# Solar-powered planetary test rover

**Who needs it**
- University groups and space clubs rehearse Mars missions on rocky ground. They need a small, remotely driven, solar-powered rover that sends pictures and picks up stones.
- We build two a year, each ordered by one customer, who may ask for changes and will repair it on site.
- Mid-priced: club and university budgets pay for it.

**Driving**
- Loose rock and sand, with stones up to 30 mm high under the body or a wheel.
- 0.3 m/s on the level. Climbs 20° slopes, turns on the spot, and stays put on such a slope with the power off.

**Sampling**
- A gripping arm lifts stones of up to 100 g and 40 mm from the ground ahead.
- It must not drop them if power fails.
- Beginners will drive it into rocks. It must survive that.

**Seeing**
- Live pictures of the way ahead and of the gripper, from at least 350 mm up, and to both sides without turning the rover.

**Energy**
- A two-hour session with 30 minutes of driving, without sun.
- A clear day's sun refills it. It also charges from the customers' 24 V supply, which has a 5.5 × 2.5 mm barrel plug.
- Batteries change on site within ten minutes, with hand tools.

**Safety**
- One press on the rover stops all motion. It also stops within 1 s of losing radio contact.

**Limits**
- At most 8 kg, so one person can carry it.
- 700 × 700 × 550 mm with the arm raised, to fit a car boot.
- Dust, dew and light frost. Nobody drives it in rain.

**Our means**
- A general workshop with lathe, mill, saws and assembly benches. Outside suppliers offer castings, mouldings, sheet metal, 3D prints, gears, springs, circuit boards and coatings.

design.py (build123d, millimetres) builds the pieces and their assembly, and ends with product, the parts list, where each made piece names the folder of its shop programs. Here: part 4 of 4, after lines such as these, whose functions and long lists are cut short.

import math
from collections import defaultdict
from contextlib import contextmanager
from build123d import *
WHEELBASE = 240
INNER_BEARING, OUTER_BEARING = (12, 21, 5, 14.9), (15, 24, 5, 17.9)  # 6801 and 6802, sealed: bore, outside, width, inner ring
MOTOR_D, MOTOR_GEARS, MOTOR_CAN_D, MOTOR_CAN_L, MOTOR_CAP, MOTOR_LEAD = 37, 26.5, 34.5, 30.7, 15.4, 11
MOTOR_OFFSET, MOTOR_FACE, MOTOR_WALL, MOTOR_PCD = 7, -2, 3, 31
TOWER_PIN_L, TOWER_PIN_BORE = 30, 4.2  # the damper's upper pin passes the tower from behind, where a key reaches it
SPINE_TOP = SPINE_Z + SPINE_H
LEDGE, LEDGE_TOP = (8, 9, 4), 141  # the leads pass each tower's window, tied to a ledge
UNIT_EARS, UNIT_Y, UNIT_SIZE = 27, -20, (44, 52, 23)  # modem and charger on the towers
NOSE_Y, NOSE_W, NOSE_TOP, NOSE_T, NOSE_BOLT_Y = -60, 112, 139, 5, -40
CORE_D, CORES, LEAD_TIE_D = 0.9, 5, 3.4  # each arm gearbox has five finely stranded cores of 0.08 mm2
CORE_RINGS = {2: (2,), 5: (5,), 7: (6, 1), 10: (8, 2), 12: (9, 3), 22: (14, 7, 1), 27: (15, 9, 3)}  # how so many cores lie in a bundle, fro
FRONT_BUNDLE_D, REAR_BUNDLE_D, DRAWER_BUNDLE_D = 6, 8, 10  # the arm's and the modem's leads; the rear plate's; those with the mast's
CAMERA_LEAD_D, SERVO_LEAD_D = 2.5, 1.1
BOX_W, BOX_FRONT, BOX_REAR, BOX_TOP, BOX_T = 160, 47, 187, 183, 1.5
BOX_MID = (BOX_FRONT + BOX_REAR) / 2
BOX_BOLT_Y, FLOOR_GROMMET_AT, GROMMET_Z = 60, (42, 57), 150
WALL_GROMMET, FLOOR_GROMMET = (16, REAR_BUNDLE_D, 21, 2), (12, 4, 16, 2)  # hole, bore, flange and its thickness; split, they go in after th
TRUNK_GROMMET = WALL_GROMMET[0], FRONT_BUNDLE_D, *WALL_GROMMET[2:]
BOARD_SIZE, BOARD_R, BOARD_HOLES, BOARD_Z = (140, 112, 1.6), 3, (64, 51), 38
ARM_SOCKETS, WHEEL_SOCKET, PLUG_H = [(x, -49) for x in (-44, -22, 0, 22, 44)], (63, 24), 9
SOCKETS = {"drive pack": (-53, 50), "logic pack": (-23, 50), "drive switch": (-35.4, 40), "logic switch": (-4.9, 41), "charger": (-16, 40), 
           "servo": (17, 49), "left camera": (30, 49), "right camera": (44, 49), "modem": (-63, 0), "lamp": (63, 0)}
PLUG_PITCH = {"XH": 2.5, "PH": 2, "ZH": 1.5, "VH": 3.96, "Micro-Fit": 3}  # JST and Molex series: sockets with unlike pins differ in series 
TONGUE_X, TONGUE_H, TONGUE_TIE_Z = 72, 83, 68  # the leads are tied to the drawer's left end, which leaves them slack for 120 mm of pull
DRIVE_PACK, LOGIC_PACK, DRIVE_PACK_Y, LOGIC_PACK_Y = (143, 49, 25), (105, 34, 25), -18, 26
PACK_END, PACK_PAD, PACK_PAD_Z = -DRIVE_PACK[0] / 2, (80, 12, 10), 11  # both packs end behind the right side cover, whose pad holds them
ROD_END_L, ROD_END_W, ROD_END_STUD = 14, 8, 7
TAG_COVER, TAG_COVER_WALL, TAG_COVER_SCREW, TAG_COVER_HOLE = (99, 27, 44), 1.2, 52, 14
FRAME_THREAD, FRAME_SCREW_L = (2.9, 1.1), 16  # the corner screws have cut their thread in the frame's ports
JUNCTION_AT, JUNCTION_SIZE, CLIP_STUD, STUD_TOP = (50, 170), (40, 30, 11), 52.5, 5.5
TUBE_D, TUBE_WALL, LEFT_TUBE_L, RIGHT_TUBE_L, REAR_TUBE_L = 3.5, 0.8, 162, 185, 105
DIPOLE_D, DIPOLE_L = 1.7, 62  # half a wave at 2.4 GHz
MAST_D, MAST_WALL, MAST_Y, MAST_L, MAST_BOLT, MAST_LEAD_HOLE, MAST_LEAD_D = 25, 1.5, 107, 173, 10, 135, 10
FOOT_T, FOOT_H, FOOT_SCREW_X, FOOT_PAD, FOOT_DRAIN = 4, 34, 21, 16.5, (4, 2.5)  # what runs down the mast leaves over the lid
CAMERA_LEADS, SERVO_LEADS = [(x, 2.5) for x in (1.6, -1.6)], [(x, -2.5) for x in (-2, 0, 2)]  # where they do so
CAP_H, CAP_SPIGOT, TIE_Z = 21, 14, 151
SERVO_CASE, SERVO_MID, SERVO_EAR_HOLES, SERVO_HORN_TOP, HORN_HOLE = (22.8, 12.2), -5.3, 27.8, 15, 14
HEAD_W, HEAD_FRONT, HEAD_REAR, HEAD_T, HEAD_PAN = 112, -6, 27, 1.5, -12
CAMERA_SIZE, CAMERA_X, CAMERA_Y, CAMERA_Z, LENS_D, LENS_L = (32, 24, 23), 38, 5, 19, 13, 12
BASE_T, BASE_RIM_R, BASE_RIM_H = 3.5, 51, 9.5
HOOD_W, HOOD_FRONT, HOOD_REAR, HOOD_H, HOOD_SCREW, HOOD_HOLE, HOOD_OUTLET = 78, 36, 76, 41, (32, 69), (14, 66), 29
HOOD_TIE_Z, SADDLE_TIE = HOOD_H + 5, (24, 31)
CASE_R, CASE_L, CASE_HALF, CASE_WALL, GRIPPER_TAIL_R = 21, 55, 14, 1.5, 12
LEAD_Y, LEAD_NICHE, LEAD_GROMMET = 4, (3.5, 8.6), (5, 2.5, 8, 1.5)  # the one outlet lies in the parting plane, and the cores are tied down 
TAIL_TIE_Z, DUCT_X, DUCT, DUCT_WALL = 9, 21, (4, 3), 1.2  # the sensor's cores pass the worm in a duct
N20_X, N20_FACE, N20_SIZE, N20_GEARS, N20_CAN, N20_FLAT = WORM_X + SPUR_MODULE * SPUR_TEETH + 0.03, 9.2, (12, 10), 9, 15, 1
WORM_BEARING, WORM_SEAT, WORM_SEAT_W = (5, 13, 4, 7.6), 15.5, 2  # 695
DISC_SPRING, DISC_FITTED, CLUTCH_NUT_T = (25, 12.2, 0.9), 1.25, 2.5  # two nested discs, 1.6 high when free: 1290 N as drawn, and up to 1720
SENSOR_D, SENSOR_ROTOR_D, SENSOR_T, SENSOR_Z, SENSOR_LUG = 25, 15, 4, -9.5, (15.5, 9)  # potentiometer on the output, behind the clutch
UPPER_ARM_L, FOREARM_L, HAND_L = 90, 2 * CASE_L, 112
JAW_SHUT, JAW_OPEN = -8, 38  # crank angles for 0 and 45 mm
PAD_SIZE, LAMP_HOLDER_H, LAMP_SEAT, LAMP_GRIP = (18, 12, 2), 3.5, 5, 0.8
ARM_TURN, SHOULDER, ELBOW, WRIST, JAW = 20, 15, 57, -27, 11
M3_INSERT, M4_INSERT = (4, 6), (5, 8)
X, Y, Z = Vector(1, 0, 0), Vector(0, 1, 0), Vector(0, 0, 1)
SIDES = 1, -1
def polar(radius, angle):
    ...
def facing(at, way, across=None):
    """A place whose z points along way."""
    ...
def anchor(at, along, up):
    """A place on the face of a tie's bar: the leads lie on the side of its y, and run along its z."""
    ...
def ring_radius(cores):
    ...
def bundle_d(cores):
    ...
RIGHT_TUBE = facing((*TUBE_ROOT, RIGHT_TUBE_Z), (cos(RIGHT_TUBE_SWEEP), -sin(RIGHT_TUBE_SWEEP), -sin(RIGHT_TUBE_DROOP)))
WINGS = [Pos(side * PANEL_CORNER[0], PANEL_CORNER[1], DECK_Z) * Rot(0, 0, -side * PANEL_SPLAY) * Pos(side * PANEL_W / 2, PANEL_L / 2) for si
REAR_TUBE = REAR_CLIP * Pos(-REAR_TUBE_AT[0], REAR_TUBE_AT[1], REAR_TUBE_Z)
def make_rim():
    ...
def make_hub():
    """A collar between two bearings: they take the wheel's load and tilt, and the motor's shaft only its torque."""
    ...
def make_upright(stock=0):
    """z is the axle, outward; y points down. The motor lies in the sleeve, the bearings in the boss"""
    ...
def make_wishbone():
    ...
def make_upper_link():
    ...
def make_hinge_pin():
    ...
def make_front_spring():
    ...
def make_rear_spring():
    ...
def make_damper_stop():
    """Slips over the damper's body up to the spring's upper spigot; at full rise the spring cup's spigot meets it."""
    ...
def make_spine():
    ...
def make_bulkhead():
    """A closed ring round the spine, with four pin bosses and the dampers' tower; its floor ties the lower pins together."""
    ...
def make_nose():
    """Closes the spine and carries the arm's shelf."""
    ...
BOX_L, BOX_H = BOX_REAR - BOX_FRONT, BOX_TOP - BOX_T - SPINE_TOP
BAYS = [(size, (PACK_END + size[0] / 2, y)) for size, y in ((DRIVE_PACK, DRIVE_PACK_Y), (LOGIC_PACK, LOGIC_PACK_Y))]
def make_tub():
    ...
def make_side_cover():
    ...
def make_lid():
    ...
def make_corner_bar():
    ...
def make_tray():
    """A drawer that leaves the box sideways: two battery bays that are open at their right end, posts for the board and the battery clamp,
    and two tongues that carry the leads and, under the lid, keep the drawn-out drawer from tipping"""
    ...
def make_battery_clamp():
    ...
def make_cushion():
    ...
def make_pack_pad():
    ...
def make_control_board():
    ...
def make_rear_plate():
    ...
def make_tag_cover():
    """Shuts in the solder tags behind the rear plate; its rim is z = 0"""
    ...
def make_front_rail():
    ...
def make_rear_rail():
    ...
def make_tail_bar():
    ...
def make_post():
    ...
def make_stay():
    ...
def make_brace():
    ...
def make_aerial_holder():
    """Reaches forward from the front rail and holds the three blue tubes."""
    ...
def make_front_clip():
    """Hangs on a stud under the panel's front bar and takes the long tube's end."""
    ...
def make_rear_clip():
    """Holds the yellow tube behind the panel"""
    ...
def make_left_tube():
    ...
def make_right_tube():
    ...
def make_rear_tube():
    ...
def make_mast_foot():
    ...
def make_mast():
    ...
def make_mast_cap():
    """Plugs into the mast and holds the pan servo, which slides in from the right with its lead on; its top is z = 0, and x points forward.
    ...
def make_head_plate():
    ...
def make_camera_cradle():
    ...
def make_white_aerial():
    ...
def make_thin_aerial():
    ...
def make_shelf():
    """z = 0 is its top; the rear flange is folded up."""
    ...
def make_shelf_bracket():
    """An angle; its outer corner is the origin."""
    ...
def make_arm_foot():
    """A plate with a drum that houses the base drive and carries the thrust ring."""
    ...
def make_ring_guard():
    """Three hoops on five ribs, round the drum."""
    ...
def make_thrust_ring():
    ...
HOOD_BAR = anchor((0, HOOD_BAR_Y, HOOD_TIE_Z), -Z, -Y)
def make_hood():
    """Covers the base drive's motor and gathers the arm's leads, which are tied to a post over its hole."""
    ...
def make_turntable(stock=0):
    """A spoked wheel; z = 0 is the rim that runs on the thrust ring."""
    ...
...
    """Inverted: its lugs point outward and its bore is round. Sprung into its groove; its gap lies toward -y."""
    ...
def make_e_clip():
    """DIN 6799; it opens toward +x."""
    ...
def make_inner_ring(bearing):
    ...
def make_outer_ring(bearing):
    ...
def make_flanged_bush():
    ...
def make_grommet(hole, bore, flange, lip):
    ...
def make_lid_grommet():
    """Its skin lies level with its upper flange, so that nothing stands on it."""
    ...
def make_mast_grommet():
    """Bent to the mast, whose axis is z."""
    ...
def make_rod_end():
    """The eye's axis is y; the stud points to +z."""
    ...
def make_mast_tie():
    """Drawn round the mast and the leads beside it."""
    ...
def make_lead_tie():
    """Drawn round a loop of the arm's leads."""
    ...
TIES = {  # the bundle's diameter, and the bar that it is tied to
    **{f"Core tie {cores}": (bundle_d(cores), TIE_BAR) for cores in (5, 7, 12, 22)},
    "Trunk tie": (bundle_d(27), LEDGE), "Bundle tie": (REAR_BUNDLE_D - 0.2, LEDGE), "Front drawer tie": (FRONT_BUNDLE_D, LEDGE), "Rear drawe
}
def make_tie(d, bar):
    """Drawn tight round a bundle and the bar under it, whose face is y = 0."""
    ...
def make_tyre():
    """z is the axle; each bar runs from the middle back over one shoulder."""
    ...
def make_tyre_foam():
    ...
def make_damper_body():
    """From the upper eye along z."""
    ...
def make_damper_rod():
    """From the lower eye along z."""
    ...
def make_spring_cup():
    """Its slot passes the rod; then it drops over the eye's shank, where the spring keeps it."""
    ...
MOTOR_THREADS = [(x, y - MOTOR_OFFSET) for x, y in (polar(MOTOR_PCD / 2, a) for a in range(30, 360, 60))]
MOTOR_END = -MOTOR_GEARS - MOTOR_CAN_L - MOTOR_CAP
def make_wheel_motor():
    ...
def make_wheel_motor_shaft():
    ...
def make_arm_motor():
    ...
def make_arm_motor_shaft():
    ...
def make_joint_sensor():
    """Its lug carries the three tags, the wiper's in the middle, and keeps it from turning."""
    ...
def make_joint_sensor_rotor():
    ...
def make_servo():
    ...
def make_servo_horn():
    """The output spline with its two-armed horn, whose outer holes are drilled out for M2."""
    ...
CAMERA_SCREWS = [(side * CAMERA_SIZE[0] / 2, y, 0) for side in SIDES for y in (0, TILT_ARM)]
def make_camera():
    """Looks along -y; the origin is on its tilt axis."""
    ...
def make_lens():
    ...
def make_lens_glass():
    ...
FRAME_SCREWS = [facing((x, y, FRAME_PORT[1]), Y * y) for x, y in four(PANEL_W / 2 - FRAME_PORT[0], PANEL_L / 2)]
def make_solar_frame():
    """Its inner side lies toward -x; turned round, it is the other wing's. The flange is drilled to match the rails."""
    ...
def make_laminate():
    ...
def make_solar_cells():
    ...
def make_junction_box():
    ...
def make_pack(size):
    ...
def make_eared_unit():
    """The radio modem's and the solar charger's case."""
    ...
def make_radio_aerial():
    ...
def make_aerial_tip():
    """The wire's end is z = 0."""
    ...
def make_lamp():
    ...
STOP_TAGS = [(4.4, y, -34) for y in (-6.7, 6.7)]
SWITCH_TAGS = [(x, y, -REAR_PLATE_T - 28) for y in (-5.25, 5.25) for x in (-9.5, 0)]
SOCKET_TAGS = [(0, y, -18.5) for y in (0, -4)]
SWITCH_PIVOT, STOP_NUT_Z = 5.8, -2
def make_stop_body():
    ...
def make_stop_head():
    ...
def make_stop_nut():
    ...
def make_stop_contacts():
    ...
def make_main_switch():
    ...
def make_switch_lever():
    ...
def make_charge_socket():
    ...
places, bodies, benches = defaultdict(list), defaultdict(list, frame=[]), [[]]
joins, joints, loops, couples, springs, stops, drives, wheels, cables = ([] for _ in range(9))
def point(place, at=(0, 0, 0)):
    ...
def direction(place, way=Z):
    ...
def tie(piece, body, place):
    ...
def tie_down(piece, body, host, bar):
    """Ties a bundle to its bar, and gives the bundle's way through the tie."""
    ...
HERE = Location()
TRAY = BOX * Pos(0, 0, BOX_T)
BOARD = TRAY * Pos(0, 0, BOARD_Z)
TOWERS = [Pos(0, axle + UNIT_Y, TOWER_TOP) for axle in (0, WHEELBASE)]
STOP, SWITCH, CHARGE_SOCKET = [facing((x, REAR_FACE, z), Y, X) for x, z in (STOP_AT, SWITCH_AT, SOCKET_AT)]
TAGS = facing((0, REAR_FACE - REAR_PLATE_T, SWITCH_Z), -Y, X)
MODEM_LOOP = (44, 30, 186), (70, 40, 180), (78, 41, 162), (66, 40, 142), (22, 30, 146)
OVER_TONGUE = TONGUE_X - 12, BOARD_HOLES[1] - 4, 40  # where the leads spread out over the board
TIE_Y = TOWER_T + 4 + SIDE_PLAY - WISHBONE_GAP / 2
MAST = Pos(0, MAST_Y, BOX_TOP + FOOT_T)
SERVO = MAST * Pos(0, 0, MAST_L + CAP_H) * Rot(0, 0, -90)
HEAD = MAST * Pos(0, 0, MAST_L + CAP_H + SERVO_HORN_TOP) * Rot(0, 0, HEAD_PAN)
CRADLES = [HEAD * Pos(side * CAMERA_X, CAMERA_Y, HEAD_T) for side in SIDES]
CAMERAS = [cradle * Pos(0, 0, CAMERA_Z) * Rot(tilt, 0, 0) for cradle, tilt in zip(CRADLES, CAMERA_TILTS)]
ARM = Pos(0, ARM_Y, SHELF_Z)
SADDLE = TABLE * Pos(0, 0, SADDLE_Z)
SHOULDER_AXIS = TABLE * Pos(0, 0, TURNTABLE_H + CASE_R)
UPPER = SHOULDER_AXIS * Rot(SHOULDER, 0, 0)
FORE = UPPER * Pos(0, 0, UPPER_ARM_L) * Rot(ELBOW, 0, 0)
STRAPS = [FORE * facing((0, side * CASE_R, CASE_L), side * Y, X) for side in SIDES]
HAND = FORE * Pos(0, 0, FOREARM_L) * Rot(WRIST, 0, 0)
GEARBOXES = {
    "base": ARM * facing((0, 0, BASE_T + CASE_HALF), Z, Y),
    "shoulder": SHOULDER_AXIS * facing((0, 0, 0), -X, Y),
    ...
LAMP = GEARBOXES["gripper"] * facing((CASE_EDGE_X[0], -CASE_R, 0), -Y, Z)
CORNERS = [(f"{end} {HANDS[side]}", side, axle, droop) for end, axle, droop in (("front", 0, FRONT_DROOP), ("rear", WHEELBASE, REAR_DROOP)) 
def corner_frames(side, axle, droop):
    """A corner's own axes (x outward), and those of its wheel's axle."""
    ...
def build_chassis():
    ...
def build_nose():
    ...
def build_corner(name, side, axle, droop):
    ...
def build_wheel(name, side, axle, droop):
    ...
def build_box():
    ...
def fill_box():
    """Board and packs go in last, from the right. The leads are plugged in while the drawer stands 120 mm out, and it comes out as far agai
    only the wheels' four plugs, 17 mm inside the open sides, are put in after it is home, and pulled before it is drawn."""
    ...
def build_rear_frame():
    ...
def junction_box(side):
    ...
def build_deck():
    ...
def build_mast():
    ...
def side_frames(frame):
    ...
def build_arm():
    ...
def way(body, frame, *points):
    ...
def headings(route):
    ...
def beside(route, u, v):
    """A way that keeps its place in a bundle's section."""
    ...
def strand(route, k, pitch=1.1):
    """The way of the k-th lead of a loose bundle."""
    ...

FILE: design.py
def core(route, k, cores):
    """The way of the k-th of so many cores that are tied together."""
    seats = [polar(ring_radius(ring), 360 * n / ring) for ring in CORE_RINGS[cores] for n in range(ring)]
    return beside(route, *seats[k])


def lead(d, colour, route):
    through = [[body, point(HERE, at), direction(HERE, heading.normalized())] for (body, at), heading in zip(route, headings(route))]
    cables.append({"d": d, "finish": f"{colour} plastic", "through": through})


def plug(at, shift=0, seat=0):
    """Down into a socket on the board; a thick lead ends on top of its contact."""
    x, y = at
    return way("frame", BOARD, (x + shift, y, PLUG_H + 7 + seat / 2), (x + shift, y, BOARD_SIZE[2] + seat))


def to_socket(side, at, shift=0, seat=0, turned=False):
    """Over the board from the front or rear tongue, and into a socket; a turned one has its pins along y."""
    (x, y), (top_x, top_y, top_z) = at, OVER_TONGUE
    arch = [(x + shift + (top_x - x) * share, y + (side * top_y - y) * share, z) for share, z in ((0.7, top_z), (0.1, top_z - 8))]
    return way("frame", BOARD, *arch) + (plug((x, y + shift), seat=seat) if turned else plug(at, shift, seat))


def wire_drawer(piece, side):
    """The way along the box's front or rear wall, and that up the tongue at the drawer's left end."""
    wall, level = side * BOX_L / 2, GROMMET_Z - SPINE_TOP - BOX_T - BOARD_Z
    along = way("frame", BOARD, (0, wall + side * 8, level), (0, wall - side * 3, level), (10, wall - side * 8, level), (50, wall - side * 8, level - 2), (63, wall - side * 13, level))
    tied = tie_down(piece, "frame", "Tray-1", TRAY * anchor((TONGUE_X, side * BOARD_HOLES[1], TONGUE_TIE_Z), Z, -X))
    return along, tied + way("frame", BOARD, (OVER_TONGUE[0], side * OVER_TONGUE[1], OVER_TONGUE[2]))


def wire_wheels():
    for name, side, axle, droop in CORNERS:
        inward, hub = (1 if axle == 0 else -1), corner_frames(side, axle, droop)[1]
        end = MOTOR_FACE + MOTOR_END - 3
        x, y = side * FLOOR_GROMMET_AT[0], BOX_MID - inward * FLOOR_GROMMET_AT[1]
        route = way(f"{name} upright", hub, *[(0, -MOTOR_OFFSET - MOTOR_LEAD, z) for z in (end, end - 4)])
        route += way("frame", HERE, (side * 46, axle + inward * 4, 84), (x, axle + inward * 22, 84), (x, y - inward * 26, 76), (x, y - inward * 13, 64), (x, y, 77))  # slack for the wheel's travel
        route += way("frame", TRAY * Pos(x, y - BOX_MID), (0, 0, -8), (0, 0, 8), (0, -inward * 3.5, BOARD_Z))
        route += way("frame", BOARD, (side * 45, -inward * 55, 20), (side * 57, -inward * 40, 30))
        lead(4, "black", route + plug((side * WHEEL_SOCKET[0], -inward * WHEEL_SOCKET[1])))


def gearbox_leads(name, body):
    """The ways from the motor's two tags and the sensor's three out through the grommet, and along the niche through the tie."""
    z, mouth, floor = (1 if name == "gripper" else -1), CASE_L - LEAD_NICHE[0], CASE_HALF - CASE_WALL - 1.2
    motor = [[(N20_X, 16.4, 4 * k), (N20_X + 6, 16.4, 3 * k), (N20_X + 6.4, 11.5, k), (mouth - 5.5, LEAD_Y + 1.5, 0.5 * k)] for k in (-1, 1)]
    sensor = [[(SENSOR_LUG[0] + 2, 2.5 * k, 8.5 * z), (DUCT_X - 1.8, LEAD_Y / 2 + 1.7 * k, 10.4 * z), *[(x, LEAD_Y + k, floor * z) for x in (DUCT_X + 0.5, PARTITION_X, N20_X + 1)],
               (mouth - 6, LEAD_Y + k, 7.5 * z), (mouth - 5.4, LEAD_Y + k, 2 * z)] for k in (-1, 1, 0)]  # the track's ends go to pins 3 (+5 V) and 4 (ground), the wiper to pin 5
    on_bar = mouth + bundle_d(CORES) / 2
    out = way(body, GEARBOXES[name], *[(x, LEAD_Y, depth * z) for x, depth in ((mouth - 3, 0), (mouth + 1.5, 0), (mouth + 3, 3), (on_bar, TAIL_TIE_Z - 2), (on_bar, TAIL_TIE_Z + 2))])
    return [way(body, GEARBOXES[name], *inside) + core(out, k, CORES) for k, inside in enumerate(motor + sensor)]


def wire_arm():
    """The leads are tied down on both sides of each joint and loop freely between; they gather on the hood, and pass the tower's window and the box's front wall."""
    strap = tie_down("Core tie 7", "forearm", "Forearm strap-2", STRAPS[1] * STRAP_BAR)
    left_link, right_link = (tie_down(piece, "upper arm", f"Arm link-{k + 1}", side_frames(UPPER)[k] * LINK_BAR) for k, piece in enumerate(("Core tie 5", "Core tie 12")))
    left_saddle, right_saddle = (tie_down(piece, "turntable", "Saddle-1", SADDLE * bar) for piece, bar in zip(("Core tie 5", "Core tie 12"), SADDLE_BARS))
    hood = way("frame", ARM, (0, HOOD_HOLE[1] + 3, HOOD_TIE_Z + 11)) + tie_down("Core tie 22", "frame", "Hood-1", ARM * HOOD_BAR)
    wall, tongue = wire_drawer("Front drawer tie", -1)
    trunk = way("frame", ARM, (0, HOOD_HOLE[1] + 3, HOOD_OUTLET + 3), (0, HOOD_REAR + 1, HOOD_OUTLET)) + way("frame", HERE, (0, NOSE_Y, 147), (0, UNIT_Y - 4, 144))
    trunk += tie_down("Trunk tie", "frame", "Bulkhead-1", anchor((0, TIE_Y, LEDGE_TOP), Y, Z)) + wall + tongue

    from_gripper = way("hand", HAND, (-44, -37, 49), (-50, -48, 50), (-42, -51, 38), (-31, -40, 22)) + way("forearm", FORE, (-21, -24, 112))
    from_lamp = way("hand", LAMP, (0, 0, 1), (0, -2.5, LAMP_GRIP / 2), (0, -5.5, LAMP_GRIP / 2)) + way("hand", HAND, (-7, -27, 78), (-3, -40, 80), (-4, -52, 66), (-11, -49, 38))
    from_lamp += way("forearm", FORE, (-15, -28, 136), (-16, -26, 108))
    down_forearm = strap + way("forearm", FORE, (-24, -22, 74), (-34, -14, 54))
    right_elbow = way("forearm", FORE, (-44, -12, 34), (-54, -22, 8)) + way("upper arm", UPPER, (-41, 4, 78), (-29, 0, 64)) + right_link
    right_shoulder = way("upper arm", UPPER, (-34, -4, 34), (-50, -8, 31), (-54, -6, 18), (-44, 0, -2)) + way("turntable", SHOULDER_AXIS, (-35, 8, -11), (-26, 18, -15)) + right_saddle
    right_base = way("turntable", SHOULDER_AXIS, (-23, 48, -14), (-16, 68, -12), (-4, 94, -13)) + way("frame", ARM, (-24, 110, 48), (6, 112, 48), (24, 96, 53), (13, 80, 62))
    left_elbow = way("forearm", FORE, (17, 3, 53), (28, -10, 44), (33, -12, 20)) + way("upper arm", UPPER, (33, 16, 88), (30, 14, 72), (27, 3, 61)) + left_link
    left_shoulder = way("upper arm", UPPER, (28, 6, 36)) + way("turntable", SHOULDER_AXIS, (30, 22, 24), (33, 18, 4), (31, 8, -8), (25, 17, -15)) + left_saddle + way("turntable", SHOULDER_AXIS, (29, 42, -12))
    left_base = way("turntable", SHOULDER_AXIS, (37, 44, -7), (47, 46, -5), (61, 56, -7)) + way("frame", ARM, (36, 92, 46), (20, 110, 42), (-8, 112, 42), (-22, 96, 50), (-14, 80, 60))

    # Each stretch is a way, the place of the first core in its bundle, and the cores in that
    right = right_elbow + right_shoulder + right_base
    stretches = {
        "base": ("frame", "white", [(way("frame", ARM, (-4, CASE_L + 1, BASE_T + 1.6), (-4, CASE_L + 7, BASE_T + 4), (-2, HOOD_HOLE[1], 22)), 0, 5), (trunk, 22, 27)]),
        "shoulder": ("turntable", "#d03018", [(way("turntable", SHOULDER_AXIS, (18, 53, -4), (28, 48, -6)), 0, 5), (left_base, 0, 10), (hood, 0, 22), (trunk, 0, 27)]),
        "elbow": ("forearm", "#1450d0", [(left_elbow + left_shoulder, 0, 5), (left_base, 5, 10), (hood, 5, 22), (trunk, 5, 27)]),
        "wrist": ("forearm", "#e86a10", [(way("forearm", FORE, (-18, 4, 57), (-32, -2, 50)), 0, 5), (right, 0, 12), (hood, 10, 22), (trunk, 10, 27)]),
        "gripper": ("hand", "#f0c010", [(from_gripper, 0, 5), (down_forearm, 0, 7), (right, 5, 12), (hood, 15, 22), (trunk, 15, 27)]),
    }
    along = lambda parts, n: [at for route, first, cores in parts for at in core(route, first + n, cores)]
    for (name, (body, colour, parts)), socket in zip(stretches.items(), ARM_SOCKETS):
        for n, (inside, finish) in enumerate(zip(gearbox_leads(name, body), (colour, "black", "#d03018", "black", colour))):
            lead(CORE_D, finish, inside + along(parts, n) + to_socket(-1, socket, PLUG_PITCH["XH"] * (n - 2)))
    for n, colour in enumerate(("#d03018", "black")):
        lead(CORE_D, colour, along([(from_lamp, 0, 2), (down_forearm, 5, 7), (right, 10, 12), (hood, 20, 22), (trunk, 20, 27)], n) + to_socket(-1, SOCKETS["lamp"], PLUG_PITCH["ZH"] * (2 * n - 1), turned=True))
    for route, k in ((right_shoulder, 3), (left_base, 1)):
        tie("Lead tie", route[k][0], facing(route[k][1], headings(route)[k]))
    modem = way("frame", TOWERS[0], (12, UNIT_SIZE[1] / 2, 8), (14, UNIT_SIZE[1] / 2 + 8, 8)) + way("frame", HERE, *MODEM_LOOP)
    for n, colour in enumerate(("#e86a10", "#d03018")):
        lead(1.4, colour, strand(modem, n, 2) + beside(wall + tongue, *polar((FRONT_BUNDLE_D - 1.4) / 2, 36 * n)) + to_socket(-1, SOCKETS["modem"], PLUG_PITCH["XH"] * (1 - 2 * n), turned=True))


def wire_aerials():
    """From the modem's two sockets to a dipole in the long blue tube and one in the yellow tube."""
    socket = lambda x: way("frame", TOWERS[0], (x, UNIT_SIZE[1] / 2, 16), (x, UNIT_SIZE[1] / 2 + 8, 16))
    front = socket(2) + way("frame", TOWERS[0], (0, 48, 24), (-1, 48, 34), (-1, 41, 38)) + way("frame", RIGHT_TUBE, (0, 0, -2), (0, 0, 6), (0, 0, RIGHT_TUBE_L - DIPOLE_L))
    rear = socket(-14) + way("frame", HERE, (-30, 36, 192), (-42, 66, 191), (-70, 150, 204), (-100, 260, 200), (-108, 288, 194), (-116, 330, 190))
    rear += way("frame", REAR_TUBE, (0, -12, -16), (0, 0, -10), (0, 0, 0), (0, 0, REAR_TUBE_L - DIPOLE_L))
    for route in (front, rear):
        lead(1.2, "black", route)


def wire_mast(tongue):
    """The cameras' leads hang in a drip loop below the mast's grommet; they and the servo's pierce the lid's, and cross the box to the rear tongue."""
    into = lambda x: way("frame", MAST, *[(u + x, y, MAST_LEAD_HOLE + z) for u, y, z in ((11, 12, 2), (5, 19, -12), (0, 26, -9), (0, 21, -1), (0, 15, 0), (0, 10, 0), (0, 4, -8))])
    down = lambda x, y: way("frame", MAST, (x, 2 * y, 110), (x, 2 * y, MAST_BOLT + 4), (x, y, 1), (x, y, -FOOT_T - 6))
    across = way("frame", BOARD, (8, -3, 35), (40, 26, 28), (60, 43, 19))
    tied = lambda y: way("frame", MAST, (MAST_D / 2 + 3, y + 4, TIE_Z + 16), (MAST_D / 2 + 2, y, TIE_Z + 2), (MAST_D / 2 + 2, y, TIE_Z - 3))
    rear = (0, CAMERA_SIZE[1] / 2, -4), (0, CAMERA_SIZE[1] / 2 + 8, -5)
    hanging = way("head", HEAD, (56, 42, -2), (73, 32, -18), (77, 24, -28))
    barrel = way("head", HEAD, (76, 23, -30), (49, 15, -55), (47, 14.5, -57), (31, 8, -71))
    lead(3.5, "black", way("left camera", CAMERAS[0], *rear) + way("head", CRADLES[0], (6, 33, 14)) + hanging + barrel[:1])
    lead(9, "black", barrel[:2])
    lead(6, "black", barrel[2:])
    left = barrel[1:] + way("frame", MAST, (23, -2, TIE_Z - 18), (16, -2, TIE_Z - 12)) + tied(-2)[:0:-1] + way("frame", MAST, (14, 3, TIE_Z + 11), (10, 13, TIE_Z + 7))
    right = way("right camera", CAMERAS[1], *rear) + way("head", HEAD, (-42, 42, 4), (-58, 40, -14), (-63, 34, -28), (-44, 28, -42)) + way("frame", MAST, (-14, 26, TIE_Z + 12), (8, 17, TIE_Z + 20)) + tied(2)
    for k, (name, route) in enumerate((("left camera", left), ("right camera", right))):
        drawer = strand(across, k, 2.6) + beside(tongue, *polar((DRAWER_BUNDLE_D - CAMERA_LEAD_D) / 2, 120 + 180 * k))
        lead(CAMERA_LEAD_D, "black", route + into(CAMERA_LEADS[k][0]) + down(*CAMERA_LEADS[k]) + drawer + to_socket(1, SOCKETS[name]))
    servo = way("frame", SERVO, (SERVO_MID + SERVO_CASE[0] / 2, 0, -12), (8, 0, -14), (6, 0, -20), (3, 0, -CAP_H - CAP_SPIGOT))
    for k, colour in enumerate(("#e86a10", "#d03018", "brown")):
        drawer = strand(across, 3 + k, 2.4) + beside(tongue, *polar((DRAWER_BUNDLE_D - 2) / 2, 44 + 16 * k))
        lead(SERVO_LEAD_D, colour, strand(servo, k) + down(*SERVO_LEADS[k]) + drawer + to_socket(1, SOCKETS["servo"], PLUG_PITCH["PH"] * (k - 1)))


def wire_supply(drawer):
    """Each pack plugs into the board beside its fuse, so all that leaves the box is fused; panels and socket feed the charger."""
    cover = way("frame", TAGS, (0, 0, TAG_COVER[2] - 2), (0, 0, TAG_COVER[2] + 4))
    inward = tie_down("Bundle tie", "frame", "Bulkhead-2", anchor((0, WHEELBASE + TIE_Y, LEDGE_TOP), -Y, Z))
    inward += way("frame", HERE, (0, WHEELBASE + UNIT_Y - 4, LEDGE_TOP + REAR_BUNDLE_D / 2)) + drawer
    bundled = lambda d, k: beside(cover + way("frame", HERE, (0, WHEELBASE + 8, GROMMET_Z)) + inward, *polar(1.4 + d / 2, 60 * k))  # round the charger's cable
    tag = lambda place, at: way("frame", place, at, (at[0], at[1], at[2] - 4))
    for name, (size, (_, y)), d in zip(("drive pack", "logic pack"), BAYS, (2.6, 2)):
        for side, colour in zip(SIDES, ("#d03018", "black")):
            at, x = y + side * d, SOCKETS[name][0] + 2.5 * side
            route = way("frame", TRAY, (PACK_END, at, size[2] - 3), (PACK_END - 4.5, at, size[2] + 5))
            lead(d, colour, route + way("frame", BOARD, (PACK_END - 4, at, 14), (PACK_END + 8, at + 8, 32 + 2 * d), (x, 42, 32)) + plug(SOCKETS[name], 2.5 * side))
    switched = [("drive switch", "VH", 2.6, "#d03018")] * 2 + [("logic switch", "Micro-Fit", 1.8, "#e86a10")] * 2
    for k, (at, (name, series, d, colour)) in enumerate(zip(SWITCH_TAGS, switched)):
        lead(d, colour, tag(SWITCH, at) + bundled(d, k // 2 + 3 * (k % 2)) + to_socket(1, SOCKETS[name], PLUG_PITCH[series] * (k % 2 - 0.5), PLUG_H))
    for k, at in enumerate(STOP_TAGS):
        lead(1.4, "#f0c010", tag(STOP, at) + bundled(1.4, 2 + 3 * k) + to_socket(1, SOCKETS["stop"], PLUG_PITCH["XH"] * (k - 0.5)))
    charger = lambda x: way("frame", TOWERS[1], (x, UNIT_SIZE[1] / 2, 10), (x, UNIT_SIZE[1] / 2 + 7, 8))
    for k, (at, colour) in enumerate(zip(SOCKET_TAGS, ("#d03018", "black"))):
        lead(1.6, colour, tag(CHARGE_SOCKET, at) + way("frame", TAGS, (20, 3 * k, TAG_COVER[2] - 8)) + strand(cover, 6 + k, 2.5) + charger(9 + 3 * k)[::-1])
    lead(3, "grey", charger(-8) + way("frame", HERE, (-8, WHEELBASE + 18, 168), (-2, WHEELBASE + 8, GROMMET_Z)) + inward + to_socket(1, SOCKETS["charger"]))  # three cores of 0.35 mm2
    for side, wing in zip(SIDES, WINGS):
        junction = wing * junction_box(side)
        start = way("frame", junction, (0, -JUNCTION_SIZE[1] / 2, 6), (0, -JUNCTION_SIZE[1] / 2 - 12, 12))
        route = start + way("frame", HERE, (side * 80, 222, 200), (side * 50, 222, 190)) + way("frame", TOWERS[1], (side * 32, 14, 12), (side * UNIT_SIZE[0] / 2, 14, 12))
        for k, colour in enumerate(("#e86a10", "black")):
            lead(1.8, colour, strand(route, k, 1.9))


def wire():
    wire_wheels()
    wire_arm()
    wire_aerials()
    wall, tongue = wire_drawer("Rear drawer tie", 1)
    wire_mast(tongue)
    wire_supply(wall + tongue)


def build():
    build_chassis()
    for corner in CORNERS[2:]:
        build_corner(*corner)
    build_rear_frame()
    build_box()
    build_deck()
    for corner in CORNERS[:2]:
        build_corner(*corner)
    build_nose()
    build_mast()
    build_arm()
    for corner in CORNERS:
        build_wheel(*corner)
    fill_box()
    wire()


PRINTED = {
    "black": ("Upright", "Wishbone", "Upper link", "Bulkhead", "Nose", "Tray", "Tag cover", "Arm foot", "Hood", "Turntable", "Saddle", "Arm link", "Forearm strap", "Wrist cheek",
              "Gripper case", "Gripper lid", "Palm", "Drive sector", "Idler sector", "Guide link", "Jaw", "Lamp holder"),
    "white": ("Rim", "Aerial holder", "Front clip", "Rear clip", "Mast foot", "Mast cap"),
    "#f0a810": ("Ring guard", "Gearbox case", "Gearbox lid"),
}
MADE = {
    ("aluminium 6061-T6", "plain aluminium"): ("Hub", "Corner bar", "Brace", "Damper stop"),
    ("aluminium 6061-T6", "#1450d0 paint"): ("Stay",),
    ("aluminium 6063-T6", "plain aluminium"): ("Front rail", "Rear rail", "Tail bar", "Post"),
    ("aluminium 6063-T6", "black paint"): ("Spine",),
    ("aluminium 6063-T6", "white paint"): ("Mast",),
    ("aluminium 5052-H32", "black paint"): ("Tub", "Side cover", "Lid", "Rear plate"),
    ("aluminium 5052-H32", "plain aluminium"): ("Battery clamp", "Head plate", "Camera cradle", "Shelf", "Shelf bracket"),
    ("aluminium 7075-T6", "dark grey anodised aluminium"): ("Worm", "Joint shaft", "Stub shaft"),
    ("stainless steel 303", "stainless steel"): ("Hinge pin",),
    ("stainless steel 304", "stainless steel"): ("Clutch plate",),
    ("alloy steel 42CrMo4", "blackened steel"): ("Steel worm",),
    ("phosphor bronze", "bronze"): ("Bronze worm wheel",),
    ("phenolic laminate", "brown plastic"): ("Clutch lining",),
    ("brass C360", "brass"): ("Pinion",),
    ("acetal (POM)", "white plastic"): ("Worm wheel",),
    ("stainless steel 304", "blackened steel"): ("Front spring", "Rear spring"),
    ("copper", "white paint"): ("White aerial",),
    ("nickel silver", "nickel"): ("Thin aerial",),
    ("PVC", "#1450d0 plastic"): ("Left tube", "Right tube"),
    ("PVC", "#f5b80f plastic"): ("Rear tube",),
    ("acetal (POM)", "black plastic"): ("Thrust ring",),
    ("rubber", "black rubber"): ("Jaw pad",),
    ("foam", "dark grey foam"): ("Cushion", "Pack pad"),
    ("FR4", "green plastic"): ("Control board",),
    **{("PA12", f"{colour} plastic"): names for colour, names in PRINTED.items()},
}
STANDARD = {  # screws and studs in tapped metal, inserts and plain nuts, and the clutches' nuts, are set with medium-strength thread lock
    **{f"Screw {size}": f"ISO4762 {size}" for size in ("M2x6", "M3x6", "M3x25", "M3x30", "M3x40", "M4x10", "M4x12", "M4x25", "M4x30", "M4x40")},
    **{f"Button screw {size}": f"ISO7380 {size}" for size in ("M2.5x6", "M3x6", "M3x8", "M4x8")},
    **{f"Tapping screw {size}": f"TAPPING {size}" for size in ("2x8", "2.2x13", "2.9x9.5")},
    **{f"Set screw {size}": f"ISO4026 {size}" for size in ("M2x3", "M4x5")},
    **{f"Stud {size}": f"ROD {size}" for size in ("M4x25", "M4x30", "M4x35")},
    **{f"Bearing {size} {ring} ring": f"BEARING {size}" for size in (695, 6801, 6802) for ring in ("inner", "outer")},
    "Nut M2": "ISO4032 M2", "Nut M3": "ISO4032 M3", "Nut M4": "ISO4032 M4", "Lock nut M3": "ISO10511 M3", "Lock nut M4": "ISO10511 M4", "Washer M3": "ISO7089 M3", "Washer M4": "ISO7089 M4",
    "Insert M3": "INSERT M3x6", "Insert M4": "INSERT M4x8", "Clinch nut": "CLINCH M4", "E-clip": "DIN6799 2.3", "Wave washer": "DIN137 M2.5",
}


def thread(male, d, pitch, start, end):
    return {"male": male, "d": d, "pitch": pitch, "from": list(start), "to": list(end)}


def along_z(male, d, pitch, start, end):
    return {"threads": [thread(male, d, pitch, (0, 0, start), (0, 0, end))]}


def unit(bought, *parts):
    """Its parts are (piece, material, finish, grams) and further words."""
    return {piece: {"bought": bought, "material": material, "finish": finish, "grams": grams, **(more[0] if more else {})} for piece, material, finish, grams, *more in parts}


UNITS = {
    **unit("model truck tyre 135 x 78, chevron tread, with foam insert", ("Tyre", "rubber", "#1c1c1e rubber", 135), ("Tyre foam", "foam", "grey foam", 10)),
    **unit("oil damper for model trucks, 130 mm, 35 mm stroke", ("Damper body", "aluminium", "dark grey paint", 13), ("Damper rod", "steel", "chrome", 8), ("Spring cup", "pa6", "black plastic", 1)),
    **unit("gear motor 37 mm, 150:1, 12 V, 67 rpm, 1 N m, encoder under a closed cap, with lead and plug",
           ("Wheel motor", "steel", "black paint", 196, {"threads": [thread(False, 3, 0.5, (x, y, 0), (x, y, -3)) for x, y in MOTOR_THREADS]}), ("Wheel motor shaft", "steel", "steel", 7)),
    **unit("micro metal gear motor N20 high power 298:1, 12 V, 110 rpm, 0.08 N m", ("Arm motor", "steel", "zinc steel", 9.2), ("Arm motor shaft", "steel", "steel", 0.8)),
    **unit("micro metal gear motor N20 high power 380:1, 12 V, 85 rpm, 0.12 N m", ("Shoulder motor", "steel", "zinc steel", 9.2), ("Shoulder motor shaft", "steel", "steel", 0.8)),
    **unit("hollow-shaft potentiometer 25 mm, 10 k, 340 degrees, no stop, three tags", ("Joint sensor", "pbt", "black plastic", 2.2), ("Joint sensor rotor", "pom", "white plastic", 0.4)),
    **unit("micro servo with potentiometer and two-armed horn, metal gears, 5 V, 0.18 N m", ("Pan servo", "pa6, glass-filled", "black plastic", 12.7), ("Pan servo horn", "pom", "white plastic", 1.1)),
    **unit("colour camera with 1.2 GHz video sender, 12 V 1.5 W, M12 lens",
           ("Camera", "aluminium", "#d8d2c8 paint", 24, {"threads": [thread(False, 2.5, 0.45, (x, y, z), (x - math.copysign(6, x), y, z)) for x, y, z in CAMERA_SCREWS]}),
           ("Camera lens", "pc", "black plastic", 3), ("Camera glass", "glass", "#c01818 plastic", 0.1)),
    **unit("framed solar module 340 x 225 x 18, 36 cells, 18 V 8 W, with junction box and diode",
           ("Solar frame", "aluminium", "plain aluminium", 260, {"threads": [thread(False, *FRAME_THREAD, at.position, (at * Pos(0, 0, -FRAME_SCREW_L)).position) for at in FRAME_SCREWS]}),
           ("Frame screw", "steel", "zinc steel", 0.9, along_z(True, *FRAME_THREAD, -FRAME_SCREW_L, 0)),
           ("Solar laminate", "glass-fibre board", "#d9d6d6 plastic", 240), ("Solar cells", "silicon", "#8a7a80 plastic", 28), ("Junction box", "abs", "black plastic", 14)),
    **unit("lithium polymer pack 3S 11.1 V 5 Ah with protection, balancer and thermistor, XT30 plug", ("Drive pack", "lithium polymer", "#2a4a9a plastic", 380)),
    **unit("lithium polymer pack 3S 11.1 V 2.4 Ah with protection, balancer and thermistor, XT30 plug", ("Logic pack", "lithium polymer", "#2a4a9a plastic", 185)),
    **unit("serial radio modem 2.4 GHz, 5 V 0.5 W, cased, two aerial sockets", ("Radio modem", "abs", "#8c8c90 plastic", 40)),
    **unit("coaxial sleeve dipole aerial 2.4 GHz, on 1.13 mm cable with plug", ("Radio aerial", "copper", "grey plastic", 0.8)),
    **unit("vinyl end cap for 1.2 mm wire", ("Aerial tip", "pvc", "black plastic", 0.02)),
    **unit("solar charge controller for two 3S lithium packs, 30 V in, 12.6 V 1.5 A out, cased", ("Solar charger", "abs", "black plastic", 55)),
    **unit("emergency stop button 16 mm, 30 mm head, twist release, 1 NC", ("Stop button body", "pa6", "black plastic", 5, along_z(True, 16, 1, -9.5, -0.5)), ("Stop button head", "pa6", "red plastic", 6),
           ("Stop button nut", "pa6", "grey plastic", 1.5, along_z(False, 16, 1, -5.9, STOP_NUT_Z)), ("Stop button contacts", "pa6", "grey plastic", 5)),
    **unit("two-pole on-off toggle switch with short lever, M12 bush, 10 A", ("Main switch", "brass", "nickel plated", 23, along_z(True, 12, 1, -1.5, 10)), ("Main switch lever", "brass", "chrome", 4)),
    **unit("charging socket for a 5.5 x 2.5 plug, M12 neck, two tags, 30 V 5 A", ("Charge socket", "pa6, glass-filled", "black plastic", 2.6, along_z(True, 12, 1, -14, 0))),
    **unit("panel nut M12 x 1, 14 across flats", ("Panel nut", "brass", "nickel plated", 1.3, along_z(False, 12, 1, 0, 2.5))),
    **unit("shoulder screw 4 x 6, M3, 12.9", ("Shoulder screw", "alloy steel 12.9", "blackened steel", 1.7, along_z(True, 3, 0.5, -1.5, -7))),
    **unit("shoulder screw 4 x 30, M3, 12.9", ("Tower pin", "alloy steel 12.9", "blackened steel", 4.1, along_z(True, 3, 0.5, -1.5, -7))),
    **unit("flanged plain bush 10 x 12 x 4, flange 18, plastic", ("Flanged bush", "filled pa6 with solid lubricant", "dark grey plastic", 0.4)),
    **unit("shim ring 5 x 10 x 0.5, steel, DIN 988", ("Shim", "steel", "steel", 0.23)),
    **unit("disc spring DIN 2093 B 25 x 12.2 x 0.9, pressed from 1.6 to 1.25 high, 645 N", ("Disc spring", "spring steel 51CrV4", "blackened steel", 2.64)),
    **unit("inverted bore circlip JV 24 x 1.2, groove 25.2 x 1.3", ("Circlip", "spring steel", "blackened steel", 1.32, {"flexible": True})),
    **unit("model rod end M3, male, ball 8 wide", ("Rod end", "steel", "blackened steel", 3, along_z(True, 3, 0.5, ROD_END_L, ROD_END_L + ROD_END_STUD))),
    **unit("aluminium round spacer M3 x 8, plain, outside 6", ("Spacer", "aluminium", "plain aluminium", 0.44)),
    **unit("split rubber grommet for a 16 mm hole, 16 x 8, 1.5 mm panel", ("Wall grommet", "rubber", "black rubber", 1.6, {"flexible": True})),
    **unit("split rubber grommet for a 16 mm hole, 16 x 6, 1.5 mm panel", ("Trunk grommet", "rubber", "black rubber", 1.8, {"flexible": True})),
    **unit("blind EPDM grommet for a 16 mm hole, 16 x 12, 1.5 mm panel, with a skin to pierce", ("Lid grommet", "rubber", "black rubber", 1.3, {"flexible": True})),
    **unit("blind EPDM grommet for a 10 mm hole, 10 x 7, 1.5 mm panel, with a skin to pierce", ("Mast grommet", "rubber", "black rubber", 0.5, {"flexible": True})),
    **unit("split rubber grommet for a 12 mm hole, 12 x 4, 1.5 mm panel", ("Floor grommet", "rubber", "black rubber", 1.05, {"flexible": True})),
    **unit("rubber grommet for a 5 mm hole, 5 x 2.5, 1.5 mm panel", ("Lead grommet", "rubber", "black rubber", 0.17, {"flexible": True})),
    **unit("cable tie 3.6 x 140, nylon, 180 N", ("Mast tie", "pa66", "black plastic", 0.7, {"flexible": True})),
    **{piece: {"bought": f"cable tie 2.5 x 100, nylon, 80 N, drawn round a {d:g} mm bundle on a {bar[0]} mm bar", "material": "pa66", "finish": "black plastic", "grams": 0.2, "flexible": True}
       for piece, (d, bar) in TIES.items()},
    **unit("cable tie 2.5 x 100, natural nylon, 80 N", ("Lead tie", "pa66", "white plastic", 0.15, {"flexible": True})),
    "Lamp": {"bought": "LED 5", "finish": "#ff4a1a plastic"},
}


def piece_list():
    pieces = {name: {"folder": name.lower().replace(" ", "_"), "material": material, "finish": finish} for (material, finish), names in MADE.items() for name in names}
    for name in ("Left tube", "Right tube", "Rear tube"):
        pieces[name]["flexible"] = True
    return {**pieces, **{name: {"bought": size} for name, size in STANDARD.items()}, **UNITS}


def copies(piece, shape):
    return [place * shape for place in places[piece]]


if __name__ == "__main__":
    build()
    assembly = Compound(children=[
        *copies("Spine", make_spine()),  # Spine
        *copies("Bulkhead", make_bulkhead()),  # Bulkhead
        *copies("Tail bar", make_tail_bar()),  # Tail bar
        *copies("Post", make_post()),  # Post
        *copies("Rear plate", make_rear_plate()),  # Rear plate
        *copies("Tag cover", make_tag_cover()),  # Tag cover
        *copies("Rear rail", make_rear_rail()),  # Rear rail
        *copies("Wishbone", make_wishbone()),  # Wishbone

        *copies("Upper link", make_upper_link()),  # Upper link
        *copies("Hinge pin", make_hinge_pin()),  # Hinge pin
        *copies("Upright", make_upright()),  # Upright
        *copies("Hub", make_hub()),  # Hub
        *copies("Rear spring", make_rear_spring()),  # Rear spring
        *copies("Tub", make_tub()),  # Tub
        *copies("Tray", make_tray()),  # Tray
        *copies("Corner bar", make_corner_bar()),  # Corner bar
        *copies("Cushion", make_cushion()),  # Cushion
        *copies("Battery clamp", make_battery_clamp()),  # Battery clamp
        *copies("Control board", make_control_board()),  # Control board
        *copies("Side cover", make_side_cover()),  # Side cover
        *copies("Pack pad", make_pack_pad()),  # Pack pad
        *copies("Lid", make_lid()),  # Lid
        *copies("Mast foot", make_mast_foot()),  # Mast foot
        *copies("Front rail", make_front_rail()),  # Front rail
        *copies("Brace", make_brace()),  # Brace
        *copies("Stay", make_stay()),  # Stay
        *copies("Aerial holder", make_aerial_holder()),  # Aerial holder
        *copies("Front clip", make_front_clip()),  # Front clip
        *copies("Rear clip", make_rear_clip()),  # Rear clip
        *copies("Left tube", make_left_tube()),  # Left tube
        *copies("Right tube", make_right_tube()),  # Right tube
        *copies("Rear tube", make_rear_tube()),  # Rear tube
        *copies("Front spring", make_front_spring()),  # Front spring
        *copies("Damper stop", make_damper_stop()),  # Damper stop
        *copies("Nose", make_nose()),  # Nose
        *copies("Mast", make_mast()),  # Mast
        *copies("Mast cap", make_mast_cap()),  # Mast cap
        *copies("Head plate", make_head_plate()),  # Head plate
        *copies("Camera cradle", make_camera_cradle()),  # Camera cradle
        *copies("Thin aerial", make_thin_aerial()),  # Thin aerial
        *copies("White aerial", make_white_aerial()),  # White aerial
        *copies("Shelf bracket", make_shelf_bracket()),  # Shelf bracket
        *copies("Shelf", make_shelf()),  # Shelf
        *copies("Arm foot", make_arm_foot()),  # Arm foot
        *copies("Ring guard", make_ring_guard()),  # Ring guard
        *copies("Gearbox case", make_gearbox_case()),  # Gearbox case
        *copies("Worm", make_worm()),  # Worm
        *copies("Pinion", make_pinion()),  # Pinion
        *copies("Stub shaft", make_stub_shaft()),  # Stub shaft
        *copies("Worm wheel", make_worm_wheel()),  # Worm wheel
        *copies("Clutch plate", make_clutch_plate()),  # Clutch plate
        *copies("Gearbox lid", make_gearbox_lid()),  # Gearbox lid
        *copies("Hood", make_hood()),  # Hood
        *copies("Thrust ring", make_thrust_ring()),  # Thrust ring
        *copies("Turntable", make_turntable()),  # Turntable
        *copies("Saddle", make_saddle()),  # Saddle
        *copies("Steel worm", make_worm()),  # Steel worm
        *copies("Bronze worm wheel", make_bronze_worm_wheel()),  # Bronze worm wheel
        *copies("Clutch lining", make_clutch_lining()),  # Clutch lining
        *copies("Joint shaft", make_joint_shaft()),  # Joint shaft
        *copies("Forearm strap", make_forearm_strap()),  # Forearm strap
        *copies("Arm link", make_arm_link()),  # Arm link
        *copies("Wrist cheek", make_wrist_cheek()),  # Wrist cheek
        *copies("Gripper case", make_gripper_case()),  # Gripper case
        *copies("Gripper lid", make_gripper_lid()),  # Gripper lid
        *copies("Palm", make_palm()),  # Palm
        *copies("Drive sector", make_drive_sector()),  # Drive sector
        *copies("Guide link", make_guide_link()),  # Guide link
        *copies("Jaw", make_jaw()),  # Jaw
        *copies("Jaw pad", make_jaw_pad()),  # Jaw pad
        *copies("Idler sector", make_idler_sector()),  # Idler sector
        *copies("Lamp holder", make_lamp_holder()),  # Lamp holder
        *copies("Rim", make_rim()),  # Rim
        *copies("Stop button body", make_stop_body()),  # Stop button body
        *copies("Stop button head", make_stop_head()),  # Stop button head
        *copies("Stop button nut", make_stop_nut()),  # Stop button nut
        *copies("Stop button contacts", make_stop_contacts()),  # Stop button contacts
        *copies("Main switch", make_main_switch()),  # Main switch
        *copies("Main switch lever", make_switch_lever()),  # Main switch lever
        *copies("Charge socket", make_charge_socket()),  # Charge socket
        *copies("Panel nut", make_nut(12, CLUTCH_NUT_T)),  # Panel nut
        *copies("Wheel motor", make_wheel_motor()),  # Wheel motor
        *copies("Wheel motor shaft", make_wheel_motor_shaft()),  # Wheel motor shaft
        *copies("Damper body", make_damper_body()),  # Damper body
        *copies("Damper rod", make_damper_rod()),  # Damper rod
        *copies("Spring cup", make_spring_cup()),  # Spring cup
        *copies("Shoulder screw", make_shoulder_screw(6)),  # Shoulder screw
        *copies("Tower pin", make_shoulder_screw(TOWER_PIN_L)),  # Tower pin
        *copies("Wall grommet", make_grommet(*WALL_GROMMET)),  # Wall grommet
        *copies("Floor grommet", make_grommet(*FLOOR_GROMMET)),  # Floor grommet
        *copies("Trunk grommet", make_grommet(*TRUNK_GROMMET)),  # Trunk grommet
        *copies("Lid grommet", make_lid_grommet()),  # Lid grommet
        *copies("Mast grommet", make_mast_grommet()),  # Mast grommet
        *copies("Lead grommet", make_grommet(*LEAD_GROMMET)),  # Lead grommet
        *copies("Drive pack", make_pack(DRIVE_PACK)),  # Drive pack
        *copies("Logic pack", make_pack(LOGIC_PACK)),  # Logic pack
        *copies("Radio modem", make_eared_unit()),  # Radio modem
        *copies("Radio aerial", make_radio_aerial()),  # Radio aerial
        *copies("Solar charger", make_eared_unit()),  # Solar charger
        *copies("Rod end", make_rod_end()),  # Rod end
        *copies("Spacer", make_spacer()),  # Spacer
        *copies("Solar frame", make_solar_frame()),  # Solar frame
        *copies("Frame screw", make_tapping_screw(FRAME_THREAD[0], FRAME_SCREW_L)),  # Frame screw
        *copies("Solar laminate", make_laminate()),  # Solar laminate
        *copies("Solar cells", make_solar_cells()),  # Solar cells
        *copies("Junction box", make_junction_box()),  # Junction box
        *copies("Pan servo", make_servo()),  # Pan servo
        *copies("Pan servo horn", make_servo_horn()),  # Pan servo horn
        *copies("Camera", make_camera()),  # Camera
        *copies("Camera lens", make_lens()),  # Camera lens
        *copies("Camera glass", make_lens_glass()),  # Camera glass
        *copies("Aerial tip", make_aerial_tip()),  # Aerial tip
        *copies("Mast tie", make_mast_tie()),  # Mast tie
        *copies("Flanged bush", make_flanged_bush()),  # Flanged bush
        *copies("Arm motor", make_arm_motor()),  # Arm motor
        *copies("Arm motor shaft", make_arm_motor_shaft()),  # Arm motor shaft
        *copies("Shoulder motor", make_arm_motor()),  # Shoulder motor
        *copies("Shoulder motor shaft", make_arm_motor_shaft()),  # Shoulder motor shaft
        *copies("Joint sensor", make_joint_sensor()),  # Joint sensor
        *copies("Joint sensor rotor", make_joint_sensor_rotor()),  # Joint sensor rotor
        *copies("Shim", make_shim()),  # Shim
        *copies("Disc spring", make_disc_spring()),  # Disc spring
        *copies("Lamp", make_lamp()),  # Lamp
        *copies("Tyre", make_tyre()),  # Tyre
        *copies("Tyre foam", make_tyre_foam()),  # Tyre foam
        *copies("Core tie 5", make_tie(*TIES["Core tie 5"])),  # Core tie 5
        *copies("Core tie 7", make_tie(*TIES["Core tie 7"])),  # Core tie 7
        *copies("Core tie 12", make_tie(*TIES["Core tie 12"])),  # Core tie 12
        *copies("Core tie 22", make_tie(*TIES["Core tie 22"])),  # Core tie 22
        *copies("Trunk tie", make_tie(*TIES["Trunk tie"])),  # Trunk tie
        *copies("Bundle tie", make_tie(*TIES["Bundle tie"])),  # Bundle tie
        *copies("Front drawer tie", make_tie(*TIES["Front drawer tie"])),  # Front drawer tie
        *copies("Rear drawer tie", make_tie(*TIES["Rear drawer tie"])),  # Rear drawer tie
        *copies("Lead tie", make_lead_tie()),  # Lead tie
        *copies("Screw M2x6", make_cap_screw(2, 6)),  # Screw M2x6
        *copies("Screw M3x6", make_cap_screw(3, 6)),  # Screw M3x6
        *copies("Screw M3x25", make_cap_screw(3, 25)),  # Screw M3x25
        *copies("Screw M3x30", make_cap_screw(3, 30)),  # Screw M3x30
        *copies("Screw M3x40", make_cap_screw(3, 40)),  # Screw M3x40
        *copies("Screw M4x10", make_cap_screw(4, 10)),  # Screw M4x10
        *copies("Screw M4x12", make_cap_screw(4, 12)),  # Screw M4x12
        *copies("Screw M4x25", make_cap_screw(4, 25)),  # Screw M4x25
        *copies("Screw M4x30", make_cap_screw(4, 30)),  # Screw M4x30
        *copies("Screw M4x40", make_cap_screw(4, 40)),  # Screw M4x40
        *copies("Button screw M2.5x6", make_button_screw(2.5, 6)),  # Button screw M2.5x6
        *copies("Button screw M3x6", make_button_screw(3, 6)),  # Button screw M3x6
        *copies("Button screw M3x8", make_button_screw(3, 8)),  # Button screw M3x8
        *copies("Button screw M4x8", make_button_screw(4, 8)),  # Button screw M4x8
        *copies("Tapping screw 2x8", make_tapping_screw(2, 8)),  # Tapping screw 2x8
        *copies("Tapping screw 2.2x13", make_tapping_screw(2.2, 13)),  # Tapping screw 2.2x13
        *copies("Tapping screw 2.9x9.5", make_tapping_screw(2.9, 9.5)),  # Tapping screw 2.9x9.5
        *copies("Set screw M2x3", make_set_screw(2, 3)),  # Set screw M2x3
        *copies("Set screw M4x5", make_set_screw(4, 5)),  # Set screw M4x5
        *copies("Stud M4x25", make_threaded_rod(4, 25)),  # Stud M4x25
        *copies("Stud M4x30", make_threaded_rod(4, 30)),  # Stud M4x30
        *copies("Stud M4x35", make_threaded_rod(4, 35)),  # Stud M4x35
        *copies("Bearing 695 inner ring", make_inner_ring(WORM_BEARING)),  # Bearing 695 inner ring
        *copies("Bearing 695 outer ring", make_outer_ring(WORM_BEARING)),  # Bearing 695 outer ring
        *copies("Bearing 6801 inner ring", make_inner_ring(INNER_BEARING)),  # Bearing 6801 inner ring
        *copies("Bearing 6801 outer ring", make_outer_ring(INNER_BEARING)),  # Bearing 6801 outer ring
        *copies("Bearing 6802 inner ring", make_inner_ring(OUTER_BEARING)),  # Bearing 6802 inner ring
        *copies("Bearing 6802 outer ring", make_outer_ring(OUTER_BEARING)),  # Bearing 6802 outer ring
        *copies("Circlip", make_circlip()),  # Circlip
        *copies("Nut M2", make_nut(2, 1.6)),  # Nut M2
        *copies("Nut M3", make_nut(3, 2.4)),  # Nut M3
        *copies("Nut M4", make_nut(4, 3.2)),  # Nut M4
        *copies("Lock nut M3", make_nut(3, 4, 1.6)),  # Lock nut M3
        *copies("Lock nut M4", make_nut(4, 5, 2)),  # Lock nut M4
        *copies("Washer M3", make_washer(3)),  # Washer M3
        *copies("Washer M4", make_washer(4)),  # Washer M4
        *copies("Insert M3", make_insert(3, M3_INSERT[1])),  # Insert M3
        *copies("Insert M4", make_insert(4, M4_INSERT[1])),  # Insert M4
        *copies("Clinch nut", make_clinch_nut()),  # Clinch nut
        *copies("E-clip", make_e_clip()),  # E-clip
        *copies("Wave washer", make_wave_washer()),  # Wave washer
    ])

    product = {
        "name": "Solar-powered planetary test rover",
        "yearly": 2,
        "pieces": piece_list(),
        "bodies": dict(bodies), "joins": joins, "joints": joints, "loops": loops, "couples": couples, "springs": springs, "stops": stops,
        "drives": drives,
        "rolls": {"along": [0, -1, 0], "wheels": wheels},
        "tools": [{"on": "Palm-1", "at": point(HAND, (0, 0, HAND_L - PAD_SIZE[0] / 2)), "payload_kg": 0.1}],
        # VBAT, 11.1 V, 10 A: the drive pack plugs into the board beside its 10 A fuse; a red pair leads from there to the main switch and back (SWITCH 1).
        # VMOT, 11.1 V, 10 A: behind the relay, whose coil is in series with the stop button (yellow pair, STOP) and the controller's watchdog; a suppressor clamps it.
        #   Four wheel motors, 1.3 A each, limited to 1.9 A: a DRV8871 and a braking relay each; six-core black cables, with the encoders, to FL, FR, RL and RR.
        #   The braking relays drop with the main relay and put each motor across 15 ohm: 0.73 A from full speed, and at most 0.5 g. Two parking relays
        #   bridge the resistors 0.8 s later, at 1.8 A on a slope of 20 degrees: stopped, switched off or flat, the rover at most creeps downhill.
        #   Five arm motors, 0.25 A each, limited to 0.32 A (the gripper's to 0.19 A: 13 N): a DRV8871 each; two motor cores and three sensor cores each to BASE ... GRIP.
        #   The pan servo, 0.7 A: a 5 V regulator of its own (PAN), so the stop button cuts it too.
        #   A resistor behind the stop button charges the rail's capacitors before the relay closes.
        #   The worms lock themselves. The controller brakes the wheels over half a second at least. Wheel and arm speeds are those without load.
        # VLOG, 11 V, 0.6 A: logic pack, its 2 A fuse and the switch's second pole (SWITCH 2), or the drive pack through a 1.1 A resetting fuse and a diode; two cameras on CAM L and CAM R.
        # +5V, 1 A: regulator on VLOG; controller, four wheel encoders, modem (MODEM), the gripper's lamp (LAMP), and five potentiometers,
        #   which give each arm joint's angle to 0.3 degrees as soon as the power is on, also after a clutch has slipped.
        # No lead fits a socket with other pins: SWITCH 1 is VH, SWITCH 2 Micro-Fit, PAN and the cameras PH, LAMP ZH; STOP, CHARGE, MODEM, arm and wheels are XH of 2 to 6 pins.
        # Charging, 18 V, 0.9 A from the panels or 24 V from the socket: the charger, and its grey cable to CHARGE, from where each pack is reached over a 2 A fuse.
        "cables": cables,
        "order": benches[0],
        "show": [
            {"move": {"roll": 250, "pan": 50}, "seconds": 1.5},
            {"move": {"base": -ARM_TURN, "shoulder": 72 - SHOULDER, "elbow": 50 - ELBOW, "wrist": 35 - WRIST, "gripper": JAW_OPEN - JAW, "pan": -HEAD_PAN}, "seconds": 2},
            {"move": {"gripper": -8}, "seconds": 0.7},
            {"move": {"base": 45, "shoulder": 0, "elbow": 0, "wrist": -20, "pan": 70}, "seconds": 1.5},
            {"move": {"base": 0, "wrist": 0, "pan": -40, "roll": 0}, "seconds": 1.3},
        ],
        "spec": {"grams": 6000, "volts": 11.1},
    }
